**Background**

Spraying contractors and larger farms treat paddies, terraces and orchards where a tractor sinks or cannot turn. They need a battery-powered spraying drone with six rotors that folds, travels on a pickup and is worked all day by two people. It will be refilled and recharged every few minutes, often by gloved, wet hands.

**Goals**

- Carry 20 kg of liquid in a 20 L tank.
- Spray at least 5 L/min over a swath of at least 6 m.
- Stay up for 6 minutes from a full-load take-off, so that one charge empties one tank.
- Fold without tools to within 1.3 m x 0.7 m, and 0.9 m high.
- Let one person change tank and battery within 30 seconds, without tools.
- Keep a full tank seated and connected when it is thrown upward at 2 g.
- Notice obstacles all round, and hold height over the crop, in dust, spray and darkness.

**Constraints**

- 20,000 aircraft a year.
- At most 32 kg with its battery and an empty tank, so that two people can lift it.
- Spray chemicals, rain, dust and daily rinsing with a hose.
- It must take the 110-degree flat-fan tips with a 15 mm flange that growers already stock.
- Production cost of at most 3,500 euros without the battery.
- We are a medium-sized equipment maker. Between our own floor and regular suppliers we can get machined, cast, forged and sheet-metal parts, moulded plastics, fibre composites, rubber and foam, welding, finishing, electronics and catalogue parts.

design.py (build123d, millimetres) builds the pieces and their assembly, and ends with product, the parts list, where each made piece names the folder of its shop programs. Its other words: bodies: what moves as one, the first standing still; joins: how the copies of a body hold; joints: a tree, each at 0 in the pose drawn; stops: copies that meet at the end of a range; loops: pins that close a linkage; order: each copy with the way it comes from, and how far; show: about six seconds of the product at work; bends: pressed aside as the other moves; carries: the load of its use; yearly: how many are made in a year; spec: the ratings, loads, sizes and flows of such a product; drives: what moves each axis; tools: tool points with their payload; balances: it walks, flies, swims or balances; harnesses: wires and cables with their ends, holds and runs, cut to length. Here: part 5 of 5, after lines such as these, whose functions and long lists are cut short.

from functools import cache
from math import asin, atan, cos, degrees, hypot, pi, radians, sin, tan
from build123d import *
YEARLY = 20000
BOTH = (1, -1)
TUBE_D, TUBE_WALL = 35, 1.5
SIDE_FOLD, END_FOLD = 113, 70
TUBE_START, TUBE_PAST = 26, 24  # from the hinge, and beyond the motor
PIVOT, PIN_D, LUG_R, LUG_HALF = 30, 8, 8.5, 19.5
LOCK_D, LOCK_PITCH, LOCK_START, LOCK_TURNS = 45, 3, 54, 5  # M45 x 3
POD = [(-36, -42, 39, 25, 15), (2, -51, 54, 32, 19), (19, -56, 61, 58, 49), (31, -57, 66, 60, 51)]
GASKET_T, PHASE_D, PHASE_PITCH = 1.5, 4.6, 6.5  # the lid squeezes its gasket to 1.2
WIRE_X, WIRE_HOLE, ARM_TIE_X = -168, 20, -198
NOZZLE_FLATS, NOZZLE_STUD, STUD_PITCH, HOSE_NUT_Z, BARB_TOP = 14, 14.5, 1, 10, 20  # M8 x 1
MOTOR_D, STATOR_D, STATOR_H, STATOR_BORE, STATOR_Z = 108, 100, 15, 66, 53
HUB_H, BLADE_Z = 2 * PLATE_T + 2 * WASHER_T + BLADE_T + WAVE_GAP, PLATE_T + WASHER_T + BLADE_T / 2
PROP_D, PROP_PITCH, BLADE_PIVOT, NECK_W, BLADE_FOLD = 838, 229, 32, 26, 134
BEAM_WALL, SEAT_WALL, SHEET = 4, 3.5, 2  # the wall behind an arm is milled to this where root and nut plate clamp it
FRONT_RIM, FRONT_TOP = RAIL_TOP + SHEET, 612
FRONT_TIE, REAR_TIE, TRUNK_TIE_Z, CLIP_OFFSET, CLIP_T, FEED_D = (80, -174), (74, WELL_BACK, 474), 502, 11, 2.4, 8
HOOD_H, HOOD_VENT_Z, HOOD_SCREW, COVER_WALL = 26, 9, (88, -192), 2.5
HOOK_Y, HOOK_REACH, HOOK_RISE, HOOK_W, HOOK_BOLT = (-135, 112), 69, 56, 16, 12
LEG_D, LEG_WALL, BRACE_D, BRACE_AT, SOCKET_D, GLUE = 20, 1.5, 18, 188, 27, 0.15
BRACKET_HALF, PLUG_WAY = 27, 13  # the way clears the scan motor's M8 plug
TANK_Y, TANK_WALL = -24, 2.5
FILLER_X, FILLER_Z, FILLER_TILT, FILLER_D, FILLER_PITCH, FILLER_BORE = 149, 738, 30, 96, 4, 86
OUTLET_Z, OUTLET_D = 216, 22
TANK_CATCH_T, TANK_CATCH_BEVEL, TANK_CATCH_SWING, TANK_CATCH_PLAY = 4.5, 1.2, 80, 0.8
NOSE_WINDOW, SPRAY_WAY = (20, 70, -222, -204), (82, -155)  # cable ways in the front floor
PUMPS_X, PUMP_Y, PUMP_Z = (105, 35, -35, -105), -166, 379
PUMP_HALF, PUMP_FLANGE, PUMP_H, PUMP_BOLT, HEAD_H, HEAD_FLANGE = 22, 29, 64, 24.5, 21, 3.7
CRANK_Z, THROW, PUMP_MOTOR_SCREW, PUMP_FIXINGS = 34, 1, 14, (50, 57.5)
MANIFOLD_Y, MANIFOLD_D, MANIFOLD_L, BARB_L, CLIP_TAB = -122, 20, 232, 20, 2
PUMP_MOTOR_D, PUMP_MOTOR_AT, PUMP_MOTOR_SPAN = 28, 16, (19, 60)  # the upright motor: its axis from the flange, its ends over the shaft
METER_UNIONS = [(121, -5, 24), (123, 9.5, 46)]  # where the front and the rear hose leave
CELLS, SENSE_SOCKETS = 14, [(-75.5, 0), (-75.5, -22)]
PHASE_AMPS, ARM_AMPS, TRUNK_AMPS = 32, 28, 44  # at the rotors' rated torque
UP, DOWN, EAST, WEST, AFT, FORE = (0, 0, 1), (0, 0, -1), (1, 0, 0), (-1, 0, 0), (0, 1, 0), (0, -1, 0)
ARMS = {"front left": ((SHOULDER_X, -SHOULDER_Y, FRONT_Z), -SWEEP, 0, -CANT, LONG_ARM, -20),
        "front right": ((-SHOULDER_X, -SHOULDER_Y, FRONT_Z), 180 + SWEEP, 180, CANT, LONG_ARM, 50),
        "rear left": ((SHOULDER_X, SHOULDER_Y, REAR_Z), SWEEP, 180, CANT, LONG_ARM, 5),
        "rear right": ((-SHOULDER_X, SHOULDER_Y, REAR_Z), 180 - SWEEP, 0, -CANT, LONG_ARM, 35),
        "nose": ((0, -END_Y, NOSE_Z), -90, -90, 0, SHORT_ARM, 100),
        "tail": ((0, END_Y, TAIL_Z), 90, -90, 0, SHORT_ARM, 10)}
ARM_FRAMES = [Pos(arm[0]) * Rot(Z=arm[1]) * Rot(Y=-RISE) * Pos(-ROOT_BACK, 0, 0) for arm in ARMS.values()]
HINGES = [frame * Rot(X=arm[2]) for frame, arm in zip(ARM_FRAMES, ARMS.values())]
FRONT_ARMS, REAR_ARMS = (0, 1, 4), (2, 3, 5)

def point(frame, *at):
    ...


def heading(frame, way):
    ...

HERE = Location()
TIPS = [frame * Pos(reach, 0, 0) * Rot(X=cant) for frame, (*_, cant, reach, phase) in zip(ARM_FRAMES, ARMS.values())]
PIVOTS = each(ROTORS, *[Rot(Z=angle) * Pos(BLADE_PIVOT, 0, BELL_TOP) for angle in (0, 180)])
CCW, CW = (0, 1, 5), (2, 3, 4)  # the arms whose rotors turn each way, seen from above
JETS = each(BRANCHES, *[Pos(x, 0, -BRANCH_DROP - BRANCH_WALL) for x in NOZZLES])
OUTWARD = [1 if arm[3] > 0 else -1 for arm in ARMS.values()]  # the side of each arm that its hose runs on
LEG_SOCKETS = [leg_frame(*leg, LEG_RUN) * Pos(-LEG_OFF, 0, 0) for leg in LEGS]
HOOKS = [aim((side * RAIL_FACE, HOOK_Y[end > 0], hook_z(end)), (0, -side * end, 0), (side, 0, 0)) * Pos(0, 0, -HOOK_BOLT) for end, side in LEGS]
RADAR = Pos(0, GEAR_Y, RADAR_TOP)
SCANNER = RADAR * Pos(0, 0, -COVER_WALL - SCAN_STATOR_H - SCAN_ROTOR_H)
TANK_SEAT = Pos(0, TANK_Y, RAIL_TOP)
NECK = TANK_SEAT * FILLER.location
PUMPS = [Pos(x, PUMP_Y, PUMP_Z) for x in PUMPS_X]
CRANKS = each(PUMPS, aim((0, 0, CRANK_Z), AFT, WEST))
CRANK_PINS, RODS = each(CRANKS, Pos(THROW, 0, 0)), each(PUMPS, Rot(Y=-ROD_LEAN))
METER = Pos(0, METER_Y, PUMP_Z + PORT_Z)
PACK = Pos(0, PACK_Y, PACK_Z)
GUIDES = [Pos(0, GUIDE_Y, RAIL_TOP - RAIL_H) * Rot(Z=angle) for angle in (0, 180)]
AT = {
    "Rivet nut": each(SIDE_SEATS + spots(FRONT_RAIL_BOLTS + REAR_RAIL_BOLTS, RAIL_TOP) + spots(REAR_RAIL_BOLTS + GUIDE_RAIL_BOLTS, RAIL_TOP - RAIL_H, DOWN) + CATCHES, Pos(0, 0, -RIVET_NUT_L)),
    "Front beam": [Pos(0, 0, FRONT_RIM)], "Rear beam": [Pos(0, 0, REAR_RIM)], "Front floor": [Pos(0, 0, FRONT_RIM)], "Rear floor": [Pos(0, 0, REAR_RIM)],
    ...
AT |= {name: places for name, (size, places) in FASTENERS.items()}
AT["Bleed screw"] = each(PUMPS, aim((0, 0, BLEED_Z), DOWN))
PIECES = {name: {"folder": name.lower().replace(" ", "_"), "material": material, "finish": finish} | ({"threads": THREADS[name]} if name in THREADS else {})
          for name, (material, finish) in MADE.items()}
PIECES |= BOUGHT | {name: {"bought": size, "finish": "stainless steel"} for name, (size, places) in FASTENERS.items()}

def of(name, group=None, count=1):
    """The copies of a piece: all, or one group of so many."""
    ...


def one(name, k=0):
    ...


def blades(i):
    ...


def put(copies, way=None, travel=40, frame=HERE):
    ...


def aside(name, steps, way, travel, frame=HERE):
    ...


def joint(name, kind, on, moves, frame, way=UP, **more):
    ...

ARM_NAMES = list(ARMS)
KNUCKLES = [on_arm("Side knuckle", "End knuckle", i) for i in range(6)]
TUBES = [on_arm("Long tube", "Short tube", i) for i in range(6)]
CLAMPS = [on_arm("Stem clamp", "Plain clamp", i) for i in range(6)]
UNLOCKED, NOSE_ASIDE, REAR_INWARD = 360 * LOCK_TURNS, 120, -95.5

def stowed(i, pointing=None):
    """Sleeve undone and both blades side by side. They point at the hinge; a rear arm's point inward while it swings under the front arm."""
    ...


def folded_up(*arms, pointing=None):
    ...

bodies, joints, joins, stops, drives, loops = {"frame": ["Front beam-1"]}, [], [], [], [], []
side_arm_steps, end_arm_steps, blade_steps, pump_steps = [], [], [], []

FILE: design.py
for i, name in enumerate(ARM_NAMES):
    hinge, tip, arm, rotor, fold = HINGES[i], TIPS[i], f"{name} arm", f"{name} rotor", SIDE_FOLD if i < 4 else END_FOLD
    outer_rings, inner_rings, washers, springs = of("Bearing outer ring", i, 2), of("Bearing inner ring", i, 2), of("Blade washer", i, 4), of("Blade spring", i, 2)
    counts = {"Hinge bush": 2, "Tube pin": 1, "Motor mount": 1, "Mount cap": 1, "Pod": 1, "Lens": 1, "Pod lamp": 1, "Controller tray": 1, "Controller lid": 1, "Controller gasket": 1,
              "Controller board": 1, "Thermal pad": 1,
              "Motor base": 1, "Stator": 1, "Bearing outer ring": 2, "Bearing spacer": 1, "Bore circlip": 1, "Motor screw": 4, "Cap screw": 4, "Pod screw": 2, "Lid screw": 4, "Clamp screw": 2}
    counts |= {"Stem": 1, "Branch": 1, "Hose tee": 1, "Nozzle body": 2, "Nozzle seal": 2, "Spray tip": 2, "Nozzle cap": 2, "Nozzle nut": 2, "Hose nut": 2} if i < 4 else {}
    counts |= {"Radio antenna": 1, "Antenna nut": 1} if i < 2 else {}
    bodies[arm] = [KNUCKLES[i], TUBES[i], CLAMPS[i], *[copy for piece, count in counts.items() for copy in of(piece, i, count)]]
    bodies[f"{name} sleeve"] = of("Lock sleeve", i)
    bodies[rotor] = [*[one(piece, i) for piece in ("Motor bell", "Magnet ring", "Motor shaft", "Shaft circlip")], *inner_rings, *of("Hub plate", i, 2), *of("Blade bolt", i, 2), *of("Blade sleeve", i, 2), *washers, *springs]
    # Nose and tail fold first, then the rear arms, then the front ones; the nose's blades are turned away from the side that folds
    first = (folded_up(4, pointing=NOSE_ASIDE * BOTH[i % 2]) if i < 4 else {}) | (folded_up(5, i + 2) if i < 2 else {})
    joints += [joint(f"{name} fold", "hinge", "frame", arm, hinge * Pos(0, PIVOT, 0), range=[0, fold], after=first | stowed(i), holds_by=[one("Lock sleeve", i), one("Hinge root", i)]),
               joint(f"{name} lock", "screw", arm, f"{name} sleeve", hinge * Pos(LOCK_START, 0, 0), EAST, pitch=LOCK_PITCH, range=[0, 360 * (LOCK_TURNS + 4)], comes_out=True),
               joint(rotor, "hinge", arm, rotor, tip * Pos(0, 0, STATOR_Z))]
    for k, blade in enumerate(blades(i)):
        bodies[f"{name} blade {k + 1}"] = [blade]
        joints.append(joint(f"{name} blade {k + 1}", "hinge", rotor, f"{name} blade {k + 1}", PIVOTS[2 * i + k] * Pos(0, 0, BLADE_Z), range=[-BLADE_FOLD, BLADE_FOLD], holds_by=[washers[2 * k + 1], blade]))
    stops += [{"joint": f"{name} fold", "at": angle, "between": [KNUCKLES[i], one("Hinge root", i)]} for angle in (0, fold)]
    drives.append({"joint": rotor, "by": [one("Stator", i), one("Magnet ring", i)], "rated": 4.1, "peak": 6.5, "speed": 23300})
    joins += [[TUBES[i], KNUCKLES[i], "glue"], [one("Tube pin", i), KNUCKLES[i], "press"], *[[bush, KNUCKLES[i], "press"] for bush in of("Hinge bush", i, 2)],
              *[[one(a, i), one(b, i), how] for a, b, how in [("Stator", "Motor base", "glue"), ("Magnet ring", "Motor bell", "glue"), ("Motor shaft", "Motor bell", "glue"),
                                                             ("Lens", "Pod", "glue"), ("Pod lamp", "Pod", "glue"), ("Thermal pad", "Controller lid", "glue")]],
              *[[ring, one("Motor base", i), "press"] for ring in outer_rings], *[[ring, one("Motor shaft", i), "glue"] for ring in inner_rings]]  # seat K7, drawn at nominal size
    motor = [put(one("Motor base", i)), put([outer_rings[0], inner_rings[0]], UP, 40, tip), put(one("Bearing spacer", i), UP, 40, tip), put([outer_rings[1], inner_rings[1]], UP, 40, tip),
             put(one("Bore circlip", i), UP, 20, tip), put([one("Stator", i), one("Magnet ring", i)], UP, 40, tip),
             *aside(f"{name} bell", [put(one("Motor bell", i)), put(one("Motor shaft", i), UP, 70, tip)], UP, 50, tip),
             put(one("Shaft circlip", i), DOWN, 20, tip), put(one("Motor mount", i), DOWN, 20, tip), put(of("Motor screw", i, 4), DOWN, 60, tip)]
    pod = [put(one("Pod", i)), put(one("Lens", i), UP, 30, AT["Lens"][i]), {"put": of("Pod lamp", i), "path": [heading(tip, (-15, 0, 5)), heading(tip, (0, 0, 80))]}]
    pod += [put(one("Radio antenna", i), DOWN, 20, tip), put(one("Antenna nut", i), UP, 80, tip)] if i < 2 else []
    steps = [put(KNUCKLES[i]), *[put(bush, way, 20, hinge) for bush, way in zip(of("Hinge bush", i, 2), (UP, DOWN))], put(TUBES[i], EAST, 80, tip),
             put(one("Tube pin", i), FORE, 20, hinge), put(one("Lock sleeve", i), EAST, ARMS[name][4], tip),
             *aside(f"{name} motor", motor, UP, 40, tip), put(one("Mount cap", i), DOWN, 40, tip), put(of("Cap screw", i, 4), DOWN, 50, tip),
             put(one("Controller tray", i), UP, 100, tip), put(CLAMPS[i], DOWN, 60, tip), put(of("Clamp screw", i, 2), DOWN, 90, tip),
             put(one("Controller gasket", i), UP, 90, tip), put(one("Controller board", i), UP, 90, tip),
             *aside(f"{name} lid", [put(one("Controller lid", i)), put(one("Thermal pad", i), DOWN, 20, tip)], UP, 90, tip), put(of("Lid screw", i, 4), UP, 90, tip),
             *aside(f"{name} pod", pod, DOWN, 100, tip), put(of("Pod screw", i, 2), DOWN, 110, tip)]
    if i < 4:
        jets = [put(of(piece, i, 2), way, 80, tip) for piece, way in [("Nozzle body", DOWN), ("Nozzle nut", UP), ("Hose nut", UP), ("Nozzle seal", DOWN), ("Spray tip", DOWN), ("Nozzle cap", DOWN)]]
        steps += [put(one("Stem", i), DOWN, 120, tip), *aside(f"{name} branch", [put(one("Branch", i)), put(one("Hose tee", i), UP, 40, tip), *jets], DOWN, 60, tip)]
        joins += [[one("Stem", i), CLAMPS[i], "glue"], [one("Stem", i), one("Branch", i), "glue"], [one("Hose tee", i), one("Branch", i), "snap"]]
    pin = AT["Hinge pin"][i]
    (side_arm_steps if i < 4 else end_arm_steps).extend([*aside(arm, steps, EAST, 80, hinge), put(one("Hinge pin", i), UP, 90, pin), put(one("Hinge nut", i), DOWN, 15, pin)])
    blade_steps += [put(copies, UP, 40, tip) for copies in (one("Hub plate", 2 * i), of("Blade sleeve", i, 2), washers[::2], blades(i), washers[1::2], springs, one("Hub plate", 2 * i + 1), of("Blade bolt", i, 2))]

for i, crank in enumerate(CRANKS):
    pump, plunger, valves, rings = f"pump {i + 1}", f"plunger {i + 1}", of("Check valve", i, 2), of("Valve O-ring", i, 3)
    bodies |= {pump: [one(piece, i) for piece in ("Pump shaft", "Eccentric", "Crank inner ring")], plunger: [one(piece, i) for piece in ("Plunger", "Piston", "Crank bearing")]}
    joints += [joint(pump, "hinge", "frame", pump, crank), joint(plunger, "hinge", pump, plunger, CRANK_PINS[i])]
    loops.append({"type": "slot", "between": ["frame", plunger], "at": point(PUMPS[i], 0, 0, 0), "axis": list(AFT), "along": list(UP)})  # the diaphragm guides the rod's foot
    drives.append({"joint": pump, "by": [one("Pump motor", i), one("Pump shaft", i)], "rated": 0.16, "peak": 0.4, "speed": 8400})
    joins += [[one("Eccentric", i), one("Pump shaft", i), "glue"], [one("Crank inner ring", i), one("Eccentric", i), "glue"], [one("End bearing", i), one("Pump case", i), "glue"],
              [one("Crank bearing", i), one("Plunger", i), "press"], [valves[0], "Manifold-1", "glue"], [one("Piston", i), one("Plunger", i), "weld"]]
    head_screws = [one("Head screw", k) for k, place in enumerate(AT["Head screw"]) if abs(place.position.X - PUMPS_X[i]) < PUMP_FLANGE]
    pump_steps += [*aside(pump, [put(one("Pump case", i)), put(one("End bearing", i), FORE, 20),
                                 *aside(plunger, [put(one("Plunger", i)), put([one("Crank bearing", i), one("Crank inner ring", i)], AFT, 20),
                                                  *[put(one(piece, i), DOWN, 15, RODS[i]) for piece in ("Backing plate", "Diaphragm", "Piston")]], DOWN, 70),
                                 *aside(f"{pump} drive", [put([one("Pump motor", i), one("Pump shaft", i)]), put(one("Eccentric", i), FORE, 30)], AFT, 60),
                                 put(of("Pump screw", i, 4)[2:], AFT, 45), put(one("Pump head", i), DOWN, 20), put(head_screws, DOWN, 45),
                                 put(one("Bleed screw", i), DOWN, 20), *aside(f"{pump} outlet", [put(valves[1]), put(rings[1], AFT, 10), put(rings[2], FORE, 10)], FORE, 20),
                                 put(one("Pump pad", i), FORE, 30)], AFT, 80),
                   put(of("Pump screw", i, 4)[:2], FORE, 30)]

bodies |= {"scanner": ["Scan rotor-1", "Antenna carrier-1", "Radar antenna-1", *of("Carrier screw")], "tank": ["Tank-1", "Filler neck-1", "Tank valve-1", "Strainer-1"], "filler cap": ["Filler cap-1", "Cap seal-1", "Vent valve-1"],
           "battery": [copy for piece in ("Battery case", "Battery band", "Battery pad", "Cell stack", "Battery board", "Battery plug", "Battery lid", "Battery handle", "Power button",
                                          "Battery gasket", "Battery screw", "Boss screw", "Handle screw", "Fuse", "Fuse screw")
                       for copy in of(piece)] + of("Board screw")[8:]}
TANK_CATCHES = ("left tank catch", "right tank catch")
joints += [joint("radar scan", "hinge", "frame", "scanner", SCANNER),
           joint("tank lift", "slide", "frame", "tank", TANK_SEAT, range=[0, 460], comes_out=True, after=dict.fromkeys(TANK_CATCHES, TANK_CATCH_SWING), holds_by="hand"),
           joint("battery lift", "slide", "frame", "battery", PACK, range=[0, 260], comes_out=True, after={"left catch": 90, "right catch": 90}, holds_by="hand"),
           joint("filler cap", "screw", "tank", "filler cap", NECK, pitch=FILLER_PITCH, range=[0, 1260], comes_out=True)]
stops.append({"joint": "battery lift", "at": 0, "between": ["Battery case-1", "Battery hanger-1"]})
for k, name in enumerate(("left catch", "right catch")):
    bodies[name] = of("Battery catch", k)
    joints.append(joint(name, "hinge", "frame", name, AT["Battery catch"][k], (UP, DOWN)[k], range=[0, 90], holds_by=[one("Catch washer", k), one("Battery catch", k)]))
    stops += [{"joint": name, "at": angle, "between": [one("Battery catch", k), "Rear beam-1"]} for angle in (0, 90)]
    joins.append([one("Catch detent", k), "Rear beam-1", "glue"])
stops.append({"joint": "tank lift", "at": 0, "between": ["Tank-1", "Side rail-1"]})
for k, name in enumerate(TANK_CATCHES):
    bodies[name] = of("Tank catch", k)
    joints.append(joint(name, "hinge", "frame", name, AT["Tank catch"][k], DOWN, range=[0, TANK_CATCH_SWING], holds_by=[one("Catch washer", 2 + k), one("Tank catch", k)]))
    stops += [{"joint": name, "at": angle, "between": [one("Tank catch", k), one("Tank guide", k)]} for angle in (0, TANK_CATCH_SWING)]
    joins.append([one("Catch detent", 2 + k), one("Side rail", k), "glue"])
drives.append({"joint": "radar scan", "by": ["Scan stator-1", "Scan rotor-1"], "rated": 0.05, "peak": 0.12, "speed": 5400})
RAIL_NUTS = [[k for k, place in enumerate(AT["Rivet nut"]) if side * place.position.X > 0] for side in BOTH]
joins += [[one("Rivet nut", k), one("Side rail", rail), "crimp"] for rail in (0, 1) for k in RAIL_NUTS[rail]]
joins += [*[[one("Rail plug", k), one("Side rail", k), "press"] for k in (0, 1)], *[[one("Rail bushing", k), one("Side rail", k), "snap"] for k in (0, 1)], ["Grommet-1", "Front floor-1", "snap"],
          ["Hood gasket-1", "Front beam-1", "glue"], ["Nose seal-1", "Front floor-1", "glue"], ["Socket seal-1", "Spray board-1", "glue"], ["Board rest-1", "Nose plate-1", "glue"],
          *[[standoff, "Nose plate-1", "press"] for standoff in of("Standoff") + of("Short standoff")],
          *[[copy, "Manifold-1", "glue"] for copy in of("Manifold plug") + of("Hose barb")], *[[lamp, "Nose cover-1", "glue"] for lamp in of("Headlamp")],
          ["Tank valve-1", "Tank-1", "weld"], ["Filler neck-1", "Tank-1", "weld"], ["Cell stack-1", "Battery case-1", "glue"], ["Battery plug-1", "Battery board-1", "solder"], ["Battery socket-1", "Power board-1", "solder"],
          ["Battery gasket-1", "Battery case-1", "glue"], ["Battery gasket-1", "Battery lid-1", "glue"],
          ["Battery band-1", "Battery case-1", "glue"], ["Battery pad-1", "Battery lid-1", "glue"], ["Power button-1", "Battery lid-1", "snap"], ["Vent valve-1", "Filler cap-1", "snap"], ["Cap seal-1", "Filler cap-1", "press"]]
for k in range(4):
    joins += [*[[one("Leg", k), one(piece, k), "glue"] for piece in ("Leg socket", "Brace tee", "Foot tee")], [one("Brace", k // 2), one("Brace tee", k), "glue"],
              [one("Skid", k % 2), one("Foot tee", k), "glue"], [one("Skid pad", k), one("Skid", k % 2), "glue"], [one("Hook pad", k), one("Arm hook", k), "glue"]]


def root_steps(arms):
    return [step for i in arms for step in ({"put": of("Nut plate", i), "path": [heading(HINGES[i], (-3, 0, 0)), [0, 0, -120]]},
                                            {"put": of("Hinge root", i), "path": [heading(HINGES[i], (SEAT_WALL + 3, 0, 0)), [0, 0, -120]]},
                                            put(of("Root screw", i, 4), EAST, 80, HINGES[i]))]


def trestle_steps(end):
    steps = [put(one("Brace", end))]
    for k in (2 * end, 2 * end + 1):
        leg, level = AT["Leg"][k], LEG_SOCKETS[k]
        steps += [put(one("Brace tee", k), EAST, 50, level), put(one("Leg", k), DOWN, 340, leg), put(one("Leg socket", k), UP, 60, leg),
                  put(one("Foot tee", k), DOWN, 60, leg), put(of("Leg screw", k, 2), EAST, 130, level)]
    return aside(("front trestle", "rear trestle")[end], steps, DOWN, 240)


def along_own_axis(name, travel, numbers=None):
    return [put(one(name, k), UP, travel, AT[name][k]) for k in numbers or range(len(AT[name]))]


def rail_steps(k):
    return aside(f"rail {k + 1}", [put(one("Side rail", k)), *along_own_axis("Rivet nut", 20, RAIL_NUTS[k]), put(one("Rail plug", k), FORE)], FORE, 100)


order = [
    put("Rear beam-1"), *root_steps(REAR_ARMS), *aside("power board", [put("Power board-1"), put("Battery socket-1", UP)], DOWN, 130),
    put(of("Socket screw"), UP), put(of("Power board screw"), DOWN, 120),
    *rail_steps(0), *rail_steps(1), put(of("Roof washer"), UP), put(of("Rail screw"), UP), put(of("Pillar"), DOWN, 80),
    put(of("Tank guide"), DOWN), put(of("Guide screw", 1, 2), DOWN), put(of("Catch detent", 1, 2), DOWN),
    *trestle_steps(0), *trestle_steps(1), *along_own_axis("Side screw", 120, range(8)), put(of("Skid"), FORE, 620), put(of("Skid pad", 0, 2), FORE, 60), put(of("Skid pad", 1, 2), AFT, 60),
    *[step for k, hook in enumerate(HOOKS) for step in aside(f"hook {k + 1}", [put(one("Arm hook", k)), put(one("Hook pad", k), EAST, 30, hook)], EAST, 120, hook)],
    *along_own_axis("Side screw", 120, range(8, 16)), put(of("Hose clip"), DOWN, 20), put(of("Guide screw", 0, 2), DOWN, 20),
    *aside("front floor", [
        put("Nose plate-1"), put(of("Standoff"), FORE), put(of("Short standoff"), AFT), put(of("Board damper"), FORE), put("Flight board-1", FORE), put(of("Board screw", 1, 4), FORE),
        put("Board rest-1", AFT, 60), put("Spray board-1", AFT, 60), put("Socket seal-1", AFT, 60), put("Spray cover-1", AFT, 60), put(of("Cover screw"), AFT, 60),
        *pump_steps, *aside("manifold", [put("Manifold-1"), put("Manifold clip-1", EAST, 60), put("Manifold clip-2", WEST, 60), put("Manifold plug-1", EAST), put("Manifold plug-2", WEST),
                                         put("Hose barb-1", DOWN), put(of("Check valve")[::2], FORE), put(of("Valve O-ring")[::3], FORE, 10)], AFT, 40),
        put(of("Manifold screw"), DOWN),
        put("Flow meter-1", FORE), put(of("Meter bolt"), FORE), put(of("Plate nut", 4, 2), AFT, 90),
        *aside("front deck", [put("Front floor-1"), put("Grommet-1", UP), put("Nose seal-1", DOWN),
                              put("Distribution board-1", UP), put(of("Board screw", 0, 4), UP)], UP, 40),
        put(of("Plate bolt", 0, 4), UP), {"put": of("Plate nut", 0, 4), "path": [[0, 0, -9], [0, 90, 0]]}], FORE, 220),
    put(of("Rail bushing"), UP),
    *aside("front beam", [put("Front beam-1"), *root_steps(FRONT_ARMS), put(of("RTK antenna"), UP), put(of("Antenna nut", 1, 2), DOWN, 90)], UP, 60),
    put(of("Frame sleeve") + of("Nose sleeve"), UP, 130), put(of("Column washer")[:6], UP, 80), put(of("Frame bolt") + of("Nose bolt"), UP, 130), put(of("Frame nut", 1, 2), DOWN, 30), *side_arm_steps,
    put(of("Antenna cap"), UP, 80), put(of("Hood screw")[2:], UP, 100),
    *aside("radar", [
        put(["Scan stator-1", "Scan rotor-1"]), put("Antenna carrier-1", DOWN), put(of("Carrier screw", 0, 2), DOWN, 90), put("Radar antenna-1", FORE), put(of("Carrier screw", 1, 2), AFT),
        put("Scan seal-1", UP), put("Radar base-1", UP), put("Radar bracket-1", UP), put(of("Radar screw"), UP), put(["Tank coupling-1", "Coupling seal-1"], UP), put(of("Coupling screw"), UP),
        put("Radome seal-1", DOWN, 130), put("Radome-1", DOWN, 130), *along_own_axis("Radome screw", 20)], DOWN, 220),
    put(of("Bracket bolt"), UP, 50), put(of("Bracket nut"), DOWN), *end_arm_steps,
    *aside("nose cover", [put("Nose cover-1"), put("Camera-1", FORE), put(of("Camera screw"), AFT, 70), put(of("Headlamp"), AFT, 70)], FORE, 120),
    {"put": of("Nose screw"), "path": [[0, 70, 0], [0, 0, 260]]},
    *aside("rear floor", [put("Rear floor-1"), put(of("Battery hanger"), DOWN), put(of("Plate bolt", 1, 4), UP), put(of("Plate nut", 1, 4), DOWN, 120)], DOWN, 80),
    put(of("Tail sleeve"), UP, 130), put(of("Column washer")[6:], UP), put(of("Tail bolt"), UP, 130), put(of("Frame nut", 0, 2) + of("Pillar screw"), DOWN, 130), *along_own_axis("Shell screw", 30),
    put("Hood gasket-1", UP, 100), put("Hood-1", UP, 100), put(of("Hood screw", 0, 2), UP, 100), *blade_steps,
    *aside("battery", [
        put("Battery case-1"), put("Battery band-1", DOWN), put("Cell stack-1", UP, 240), put("Battery gasket-1", UP),
        *aside("battery board", [put("Battery board-1"), put("Battery plug-1", DOWN)], UP, 40), put(of("Board screw")[8:] + of("Boss screw"), UP),
        put("Fuse-1", UP), put(of("Fuse screw"), UP),
        *aside("battery lid", [put("Battery lid-1"), put(["Battery handle-1", "Power button-1"], UP), put([*of("Handle screw"), "Battery pad-1"], DOWN)], UP, 40), put(of("Battery screw"), UP, 50)], UP, 400),
    *[put(of(piece, 0, 2), UP, 50) for piece in ("Catch detent", "Battery catch", "Catch washer", "Catch pin")],
    *aside("tank", [put("Tank-1"), put("Tank valve-1", DOWN), put("Filler neck-1", UP, 70, NECK), put("Strainer-1", UP, 70, NECK),
                    *aside("filler cap", [put("Filler cap-1"), put("Cap seal-1", DOWN, 40, NECK), put("Vent valve-1", UP, 20, NECK)], UP, 70, NECK)], UP, 520),
    *[put(one("Tank catch", k), EAST, 50, guide) for k, guide in enumerate(GUIDES)], put(of("Catch washer", 1, 2), DOWN, 30), put(of("Catch pin", 1, 2), DOWN, 30),
]


# ---------------------------------------------------------------- Wires and hoses
# VBAT, 51.8 V, 120 A in hover and 172 A at the rotors' rated torque: cells with their 200 A fuse, the battery's switch and plug, power board. From there 28 A to each rear arm (50 A fuses),
#   and two trunks of 44 A (70 A fuses) to the distribution board, which feeds each front arm with 28 A (50 A fuses), the flight board through a 2 A fuse and the spray board through a 5 A fuse.
# Each controller board drives its motor (three phases of 32 A, sensorless) and makes 12 V for its gate drivers and the pod's lamp, and 3.3 V.
# The flight board makes 12 V 1 A for the headlamps, 5 V 1 A for the camera and its video link, and 3.3 V; four coaxial leads reach its antennas.
# The spray board feeds the four pumps (2 A fuses) and the radar's scan motor (1 A fuse), and makes 12 V 1 A for the flow meter and its valves,
#   and 5 V 1 A for the level sensor and, through the scan motor's slip ring, the radar's antenna.
# One CAN bus joins all boards, the battery's through an isolator; the battery's button cuts every drive.

def header(board_copy, number, **more):
    return {"board": board_copy, "ref": f"J{number}"} | more


def outlet(on, by, frame, at, out, **more):
    return {"on": on, "by": by, "at": point(frame, *at), "out": heading(frame, out)} | more


def hold(frame, at, along, **more):
    return {"at": point(frame, *at), "along": heading(frame, along)} | more


def leg_tie(along):
    return hold(AT["Leg"][1], (-(LEG_D + SENSOR_LOOM_D) / 2 - 0.3, 0, along), UP, tie="Leg-2")


def route(frame, *points):
    return [point(frame, *at) for at in points]


def sided(side, *points):
    return [[side * x, y, z] for x, y, z in points]


def leads(a, b, size, *pins):
    """Pin to like pin; each is net, colour, amps."""
    return [[net, f"{a}.{k}", f"{b}.{k}", f"{size} {colour}", amps] for k, (net, colour, amps) in enumerate(pins, 1)]

def supply(net, amps):
    return (net, "red", amps), ("GND", "black", amps)


def power_pair(net, a, b, size, amps):
    """From solder pads to an XT plug, whose pin 1 is minus."""
    return [[net, f"{a}.1", f"{b}.2", f"{size} red silicone", amps], ["GND", f"{a}.2", f"{b}.1", f"{size} black silicone", amps]]


def bus_pair(a, b):
    return {"kind": "2x0.08 twisted pair", "d": 1.8, "from": a, "to": b, "cores": [[net, str(k + 2), str(k), colour, amps] for k, (net, colour, amps) in enumerate(BUS, 1)]}


def cable(kind, d, *pins, a="a", b="b"):
    cores = [[net, str(k), str(k), colour, amps] for k, (net, colour, amps) in enumerate(pins, 1)]
    return {"kind": kind, "d": d, "from": a, "to": b} | ({"cores": cores} if cores else {})


def link(name, after, a, b, way, cover=None, **more):
    """A harness with two ends."""
    return {"name": name, "after": after, "ends": {"a": a, "b": b}, "runs": [{"via": ["a", *way, "b"]} | ({"cover": cover} if cover else {})]} | more


BUS = ("CANH", "yellow", 0.05), ("CANL", "green", 0.05)
FRONT_BOARD, REAR_BOARD, FLIGHT_BOARD, SPRAY_BOARD = "Distribution board-1", "Power board-1", "Flight board-1", "Spray board-1"
COAX_D, LOOM_D, TRUNK_D, SENSOR_LOOM_D, HOSE_TIES = 1.37, 9.2, 11.6, 6.6, (185, 472)
harnesses = []

for i, name in enumerate(ARM_NAMES):
    hinge, tip, controller, title, side = HINGES[i], TIPS[i], one("Controller board", i), name.capitalize(), BOTH[i % 2]
    hub, first = (FRONT_BOARD, 3 + 2 * FRONT_ARMS.index(i)) if i in FRONT_ARMS else (REAR_BOARD, 2 + 2 * REAR_ARMS.index(i))
    # Where the bundle parts in the beam, then its way from the hinge, to the supply plug and to the bus plug
    if i < 2:
        fork = hold(HERE, (side * FRONT_TIE[0], FRONT_TIE[1], FRONT_TOP - BEAM_WALL - LOOM_D / 2 - 0.3), (-side, 0, 0), tie="Front beam-1")
        ways = [660, *sided(side, (140, -182, 580))], [90, *sided(side, (34, -176, 604))], [80, *sided(side, (36, -180, 590))]
    elif i < 4:
        fork = hold(HERE, (side * REAR_TIE[0], REAR_TIE[1] + BEAM_WALL + LOOM_D / 2 + 0.4, REAR_TIE[2]), (-side, 0, 0), tie="Rear beam-1")
        ways = [655, *sided(side, (138, 200, 470), (110, 198, 474))], [80, *sided(side, (46, 206, 472))], [95, *sided(side, (36, 202, 476), (29, 214, 502))]
    elif i == 4:
        fork = hold(HERE, (0, -200, 596), (0, 0.8, 0.6))
        ways = [345], [70, [0, -176, 608], [0, -161, 594]], [60, [0, -180, 592], [0, -171, 574]]
    else:
        fork = hold(HERE, (0, 197, 478), DOWN)
        ways = [345, [3, 210, 500]], [85, [-8, 210, 458], [-16, 227, 476]], [85, [-8, 204, 464], [-17, 213, 482]]
    loom = {"name": f"{title} arm", "after": one("Hinge nut", i), "holds": {"fork": fork, "anchor": hold(tip, (ARM_TIE_X, 0, -11), WEST, tie=TUBES[i], after=controller)},
            "ends": {"pads": header(controller, 1, out=heading(tip, DOWN), after=controller), "supply": header(hub, first, keyed="label"), "bus": header(hub, first + 1, keyed="label")},
            "runs": [["pads", 52, "anchor", ways[0][0], *route(hinge, (60, 0, 0), (0, 3, 0), (-28, 0, 0)), *ways[0][1:], "fork", *ways[1], "supply"], ["fork", *ways[2], "bus"]],
            "wires": power_pair(f"VBAT>V_ARM{first // 2}", "pads", "supply", "AWG12", ARM_AMPS), "cables": [bus_pair("pads", "bus")]}
    if i < 2:
        loom["ends"] |= {"aerial": outlet(one("Radio antenna", i), "solder", tip, (0, 0, POD[0][0] + 8), UP, after=one("Antenna nut", i)),
                         "radio": header(FLIGHT_BOARD, 5 + 3 * i, exit=(side, 0, 0), keyed="label")}
        loom["runs"] += [["aerial", 215, *route(tip, (-15, 0, -5), (-100, 0, -11), (WIRE_X, 0, -12)), "anchor"],
                         ["fork", 115, *sided(side, (56, -192, 594), (54, -212, 562), (52, -210, 540)), "radio"]]
        loom["cables"].append(cable("coax", COAX_D, a="aerial", b="radio"))
    harnesses += [
        loom,
        link(f"{title} motor", controller, header(controller, 2, out=heading(tip, EAST)), outlet(one("Stator", i), "lead", tip, (-44, 0, STATOR_Z - 3), DOWN, row=heading(tip, FORE), pitch=PHASE_PITCH),
             [41, *route(tip, (-50, 0, 29))], wires=leads("a", "b", "AWG12 silicone", ("U", "red", PHASE_AMPS), ("V", "yellow", PHASE_AMPS), ("W", "black", PHASE_AMPS))),
        link(f"{title} lamp", controller, header(controller, 3, out=heading(tip, DOWN)), outlet(one("Pod lamp", i), "JST GH 2", AT["Pod lamp"][i], (0, 6, 0), DOWN, row=heading(tip, AFT)),
             [232, *route(tip, (WIRE_X + 8, 0, 6), (-100, 0, 6), (TUBE_PAST, 0, 0))], wires=leads("a", "b", "AWG26 silicone", ("+12V", "red", 0.09), ("LAMP", "black", 0.09)))]

for k, (side, title) in enumerate(zip(BOTH, ("Left", "Right"))):
    along_rail = sided(side, (98, 203, 503), (120, 218, 517), (130, 200, 521), (130, HOOK_Y[1], 520), (130, 80, 522), (130, -73, 522), (130, HOOK_Y[0], 518),
                       (130, -160, 519), (135, -181, 540), (122, -181, 563))
    tie = hold(HERE, (side * REAR_TIE[0], REAR_TIE[1] + BEAM_WALL + TRUNK_D / 2 + 1, TRUNK_TIE_Z), (side, 0, 0), tie="Rear beam-1")
    trunk = {"name": f"{title} trunk", "after": "Rail bushing-2", "wires": power_pair(f"V_TRUNK{k + 1}>VBAT", "pads", "supply", "AWG10", TRUNK_AMPS), "holds": {"tie": tie},
             "ends": {"pads": header(REAR_BOARD, 8 + k, out=DOWN), "supply": header(FRONT_BOARD, 1 + k, keyed="length", fitted_in_place=True)},
             "runs": [["pads", 43, "tie"], {"via": ["tie", 570, *along_rail, "supply"], "cover": "braid"}]}
    if side > 0:
        trunk["ends"]["bus"] = header(FRONT_BOARD, 9, keyed="label")
        trunk |= {"holds": {"tie": tie, "fork": hold(HERE, (108, -177, 563), WEST)}, "cables": [bus_pair("pads", "bus")],
                  "runs": [["pads", 45, "tie"], {"via": ["tie", 540, *along_rail, "fork"], "cover": "braid"}, ["fork", 30, "supply"], ["fork", 85, [75, -190, 570], [48, -192, 573], "bus"]]}
    harnesses += [
        trunk,
        link(f"{title} RTK lead", "@front beam", outlet(one("RTK antenna", k), "lead", AT["RTK antenna"][k], (0, 0, -9), DOWN), header(FLIGHT_BOARD, 4 + 3 * k, exit=(side, 0, 0), keyed="label"),
             [165, *sided(side, (152, -195, 592), (125, -198, 590), (85, -216, 572), (66, -214, 546))], cables=[cable("coax", COAX_D)]),
        link(f"{title} headlamp", one("Hinge nut", 5), header(FLIGHT_BOARD, 3 + 3 * k), outlet(one("Headlamp", k), "lead", AT["Headlamp"][k], (0, 0, -7), DOWN),
             [100, *sided(side, (62, -226, 488), (70, -218, 462))], wires=leads("a", "b", "AWG26 silicone", ("+12V", "red", 0.33), ("LAMP", "black", 0.33)))]

for k, length in enumerate((104, 80, 85, 114), 1):
    harnesses.append(link(f"Pump {k} lead", "@manifold", header(SPRAY_BOARD, 1 + k, keyed="label"), outlet(f"Pump motor-{k}", "lead", PUMPS[k - 1], (0, PUMP_HALF + PUMP_MOTOR_AT, CRANK_Z + PUMP_MOTOR_SPAN[1]), UP), [length], "sleeve",
                          wires=leads("a", "b", "AWG26 silicone", *supply(f"V_PUMP{k}", 0.8), (f"SPEED{k}", "white", 0.01), (f"TACH{k}", "blue", 0.01))))

harnesses += [
    link("Flight supply", "@front deck", header(FRONT_BOARD, 10, keyed="label"), header(FLIGHT_BOARD, 1, keyed="label"), [130, [-26, -202, 574], [-30, -217, 550], [-34, -228, 505]], "twisted",
         wires=leads("a", "b", "AWG24", *supply("V_FLIGHT>VBAT", 0.5), *BUS)),
    link("Spray supply", "@front deck", header(FRONT_BOARD, 11, keyed="label"), header(SPRAY_BOARD, 1, keyed="label", fitted_in_place=True),
         [165, [58, -154, 586], [*SPRAY_WAY, 556], [*SPRAY_WAY, 530], [73, -150, 496]], "twisted",
         wires=leads("a", "b", "AWG20", *supply("V_SPRAY>VBAT", 3.7), *BUS)),
    link("Camera lead", one("Hinge nut", 5), header(FLIGHT_BOARD, 2, keyed="label"), outlet("Camera-1", "lead", AT["Camera"][0], (0, 0, 0), DOWN), [105, [14, -228, 488], [22, -220, 460]], "twisted",
         wires=leads("a", "b", "AWG28", ("+5V", "red", 0.2), ("USB_N", "white", 0.01), ("USB_P", "green", 0.01), ("GND", "black", 0.2))),
    link("Meter lead", "Flow meter-1", header(SPRAY_BOARD, 6, keyed="label"), outlet("Flow meter-1", "lead", METER, (0, 12, 27), DOWN), [145, [0, -158, 472], [0, -172, 400], [0, -186, 382]], "twisted",
         wires=leads("a", "b", "AWG26 silicone", *supply("+12V", 0.8), *BUS)),
    link("Scanner lead", "Radar antenna-1", outlet("Scan rotor-1", "lead", SCANNER, (0, 0, 0), DOWN), outlet("Radar antenna-1", "JST GH 4", SCANNER, (0, 0, -26), UP, row=EAST), [24], "twisted",
         wires=leads("a", "b", "AWG28", *supply("+5V", 0.8), *BUS)),
    link("Cell taps", "@battery board", header("Battery board-1", 3), outlet("Cell stack-1", "lead", PACK, (-96, 22, 208), UP), [45],
         wires=leads("a", "b", "AWG28", *[(f"CELL{k}", "black" if k == 0 else "red" if k == CELLS else "white", 0.05) for k in range(CELLS, -1, -1)])),
    link("Thermistor lead", "@battery board", header("Battery board-1", 4), outlet("Cell stack-1", "lead", PACK, (-88, 4, 208), UP), [35],
         wires=leads("a", "b", "AWG28", ("NTC", "blue", 0.01), ("GND", "black", 0.01))),
    {"name": "Radar and level", "after": "Bracket nut-4",
     "ends": {"radar plug": header(SPRAY_BOARD, 7), "level plug": header(SPRAY_BOARD, 8), "radar": outlet("Scan stator-1", "M8 5", RADAR, (0, 0, -COVER_WALL), UP),
              "level": outlet("Tank coupling-1", "lead", AT["Tank coupling"][0] * Rot(Z=-90), (0, -14, 31), FORE)},
     "holds": {"fork": hold(HERE, (-100, -146, 488), WEST), "high": leg_tie(380), "low": leg_tie(260),
               "split": hold(RADAR, (-BRACKET_HALF - SENSOR_LOOM_D / 2 - 0.2, -82, 28), AFT),
               **{tie: hold(AT["Brace"][0], (x, 0, (BRACE_D + SENSOR_LOOM_D) / 2 + 0.3), EAST, tie="Brace-1") for tie, x in (("outer", -150), ("inner", -75))}},
     "runs": [["radar plug", 46, "fork", 160, "high", 121, "low", 92, "outer", 76, "inner", 72, "split", 139, [-36, -20, 195], [-31, 9, 207], [-14, 12, 214], "radar"],
              ["level plug", 59, "fork"], ["split", 75, [-40, -45, 203], "level"]],
     "cables": [cable("3x2x0.14 twisted pair cable", 3.6, ("V_RADAR", "red", 0.25), ("GND", "black", 1.05), *BUS, ("+5V", "orange", 0.8), a="radar plug", b="radar"),
                cable("3x0.14 cable", 3, *supply("+5V", 0.01), ("LEVEL", "white", 0.01), a="level plug", b="level")]},
    link("Suction hose", "Bracket nut-4", outlet("Tank coupling-1", "fitting", AT["Tank coupling"][0], (0, -26, 14), FORE), outlet("Hose barb-1", "fitting", AT["Hose barb"][0], (0, 0, BARB_L), UP),
         [195, [0, -100, 230]], cables=[cable("clear PU hose 12x8", 12)]),
]

for i, name in enumerate(ARM_NAMES[:4]):
    side, tee, title, colour, off = BOTH[i % 2], AT["Hose tee"][i], name.capitalize(), "white" if i < 2 else "black", (TUBE_D + FEED_D) / 2 + 0.3
    barb = sided(side, METER_UNIONS[i // 2])[0], UP
    holds = {tie: hold(ARM_FRAMES[i] * Rot(X=OUTWARD[i] * angle), (x, 0, -off), EAST, tie=TUBES[i]) for tie, x, angle in zip(("inner", "outer"), HOSE_TIES, (45, 80))}
    if i < 2:
        way = [362, *sided(side, (134, -210, 450), (165, -196, 487), (235, -195, 520))]
    else:
        holds["clip"] = hold(AT["Hose clip"][i - 2], (CLIP_OFFSET, 0, -FEED_D / 2 - 1.2), (0, side, 0), by=one("Hose clip", i - 2))
        way = [215, *sided(side, (143, -180, 462)), "clip", 472, *sided(side, (152, 90, 440), (205, 195, 415))]
    harnesses.append(link(f"{title} feed hose", one("Hinge nut", 5), outlet("Flow meter-1", "fitting", METER, *barb), outlet(one("Hose tee", i), "fitting", tee, (0, 0, 36), UP),
                          [*way, "inner", 288, "outer", 232], holds=holds, cables=[cable(f"{colour} PU hose 8x5", FEED_D)]))
    for k, (which, length) in enumerate((("outer", 102), ("inner", 191))):
        harnesses.append(link(f"{title} {which} nozzle hose", one("Nozzle cap", 2 * i + 1), outlet(one("Hose tee", i), "fitting", tee, (17 * BOTH[k], 0, 18), (BOTH[k], 0, 0)),
                              outlet(one("Nozzle body", 2 * i + k), "fitting", JETS[2 * i + k], (0, 0, BARB_TOP), UP), [length], cables=[cable(f"{colour} PU hose 6x4", 6)]))

AT_WORK = {f"{name} rotor": 720 if i in CCW else -720 for i, name in enumerate(ARM_NAMES)} | {f"pump {k}": 720 for k in (1, 2, 3, 4)} | {"radar scan": 360}
FOLDING = [{axis: value for i in range(6) for axis, value in stowed(i).items()}, folded_up(4, 5) | {"rear left fold": 85, "rear right fold": 85}, folded_up(2, 3, pointing=0), folded_up(0, 1),
           stowed(2, 150) | stowed(3, 150)]

product = {
    "name": "Folding spraying hexacopter, 20 L",
    "yearly": YEARLY,
    "pieces": PIECES,
    "bodies": bodies,
    "joins": joins,
    "joints": joints,
    "stops": stops,
    "loops": loops,
    "drives": drives,
    "bends": [[one("Catch detent", k), catch] for k, catch in enumerate(of("Battery catch") + of("Tank catch"))]
    + [[one("Hook pad", k), TUBES[(k + 2) % 4]] for k in range(4)],  # the hook's jaw springs as well as its pad
    "balances": True,
    "tools": [{"on": "Tank-1", "at": [0, TANK_Y, 480], "payload_kg": 20}],
    "carries": [{"on": ["Tank-1"], "newtons": 200}],
    "order": order,
    "harnesses": harnesses,
    "show": [{"move": AT_WORK, "seconds": 3, "steady": True},
             *[{"move": {axis: value + AT_WORK.get(axis, 0) for axis, value in step.items()}, "seconds": 0.7} for step in FOLDING]],
    "spec": {"grams": 27500, "volts": 51.8, "watts": 6200,  # 21.1 kg and a battery of 6.4 kg, tank empty
             "flows": [{"of": "water", "bar": 0, "in": [0, TANK_Y, OUTLET_Z + 20], "out": point(AT["Tank coupling"][0], 0, -24, 14), "bore": 6},
                       {"of": "water", "bar": 3, "in": point(AT["Hose barb"][0], 0, 0, BARB_L - 2), "out": point(METER * Pos(0, 0, -2), *METER_UNIONS[0]), "bore": 3},
                       {"of": "water", "bar": 3, "in": point(JETS[0], 0, 0, BARB_TOP - 2), "out": point(AT["Spray tip"][0], 0, 0, -9.5), "bore": 1}],
             "loads": [{"on": one("Motor mount", i), "newtons": 132, "way": UP} for i in (0, 4)]  # a rotor's full thrust
             + [{"on": "Tank catch-1", "newtons": 212, "way": UP, "at": point(AT["Tank catch"][0], -23, 0, -TANK_CATCH_T)}]},  # the full tank, thrown up at 2 g, on each catch
}
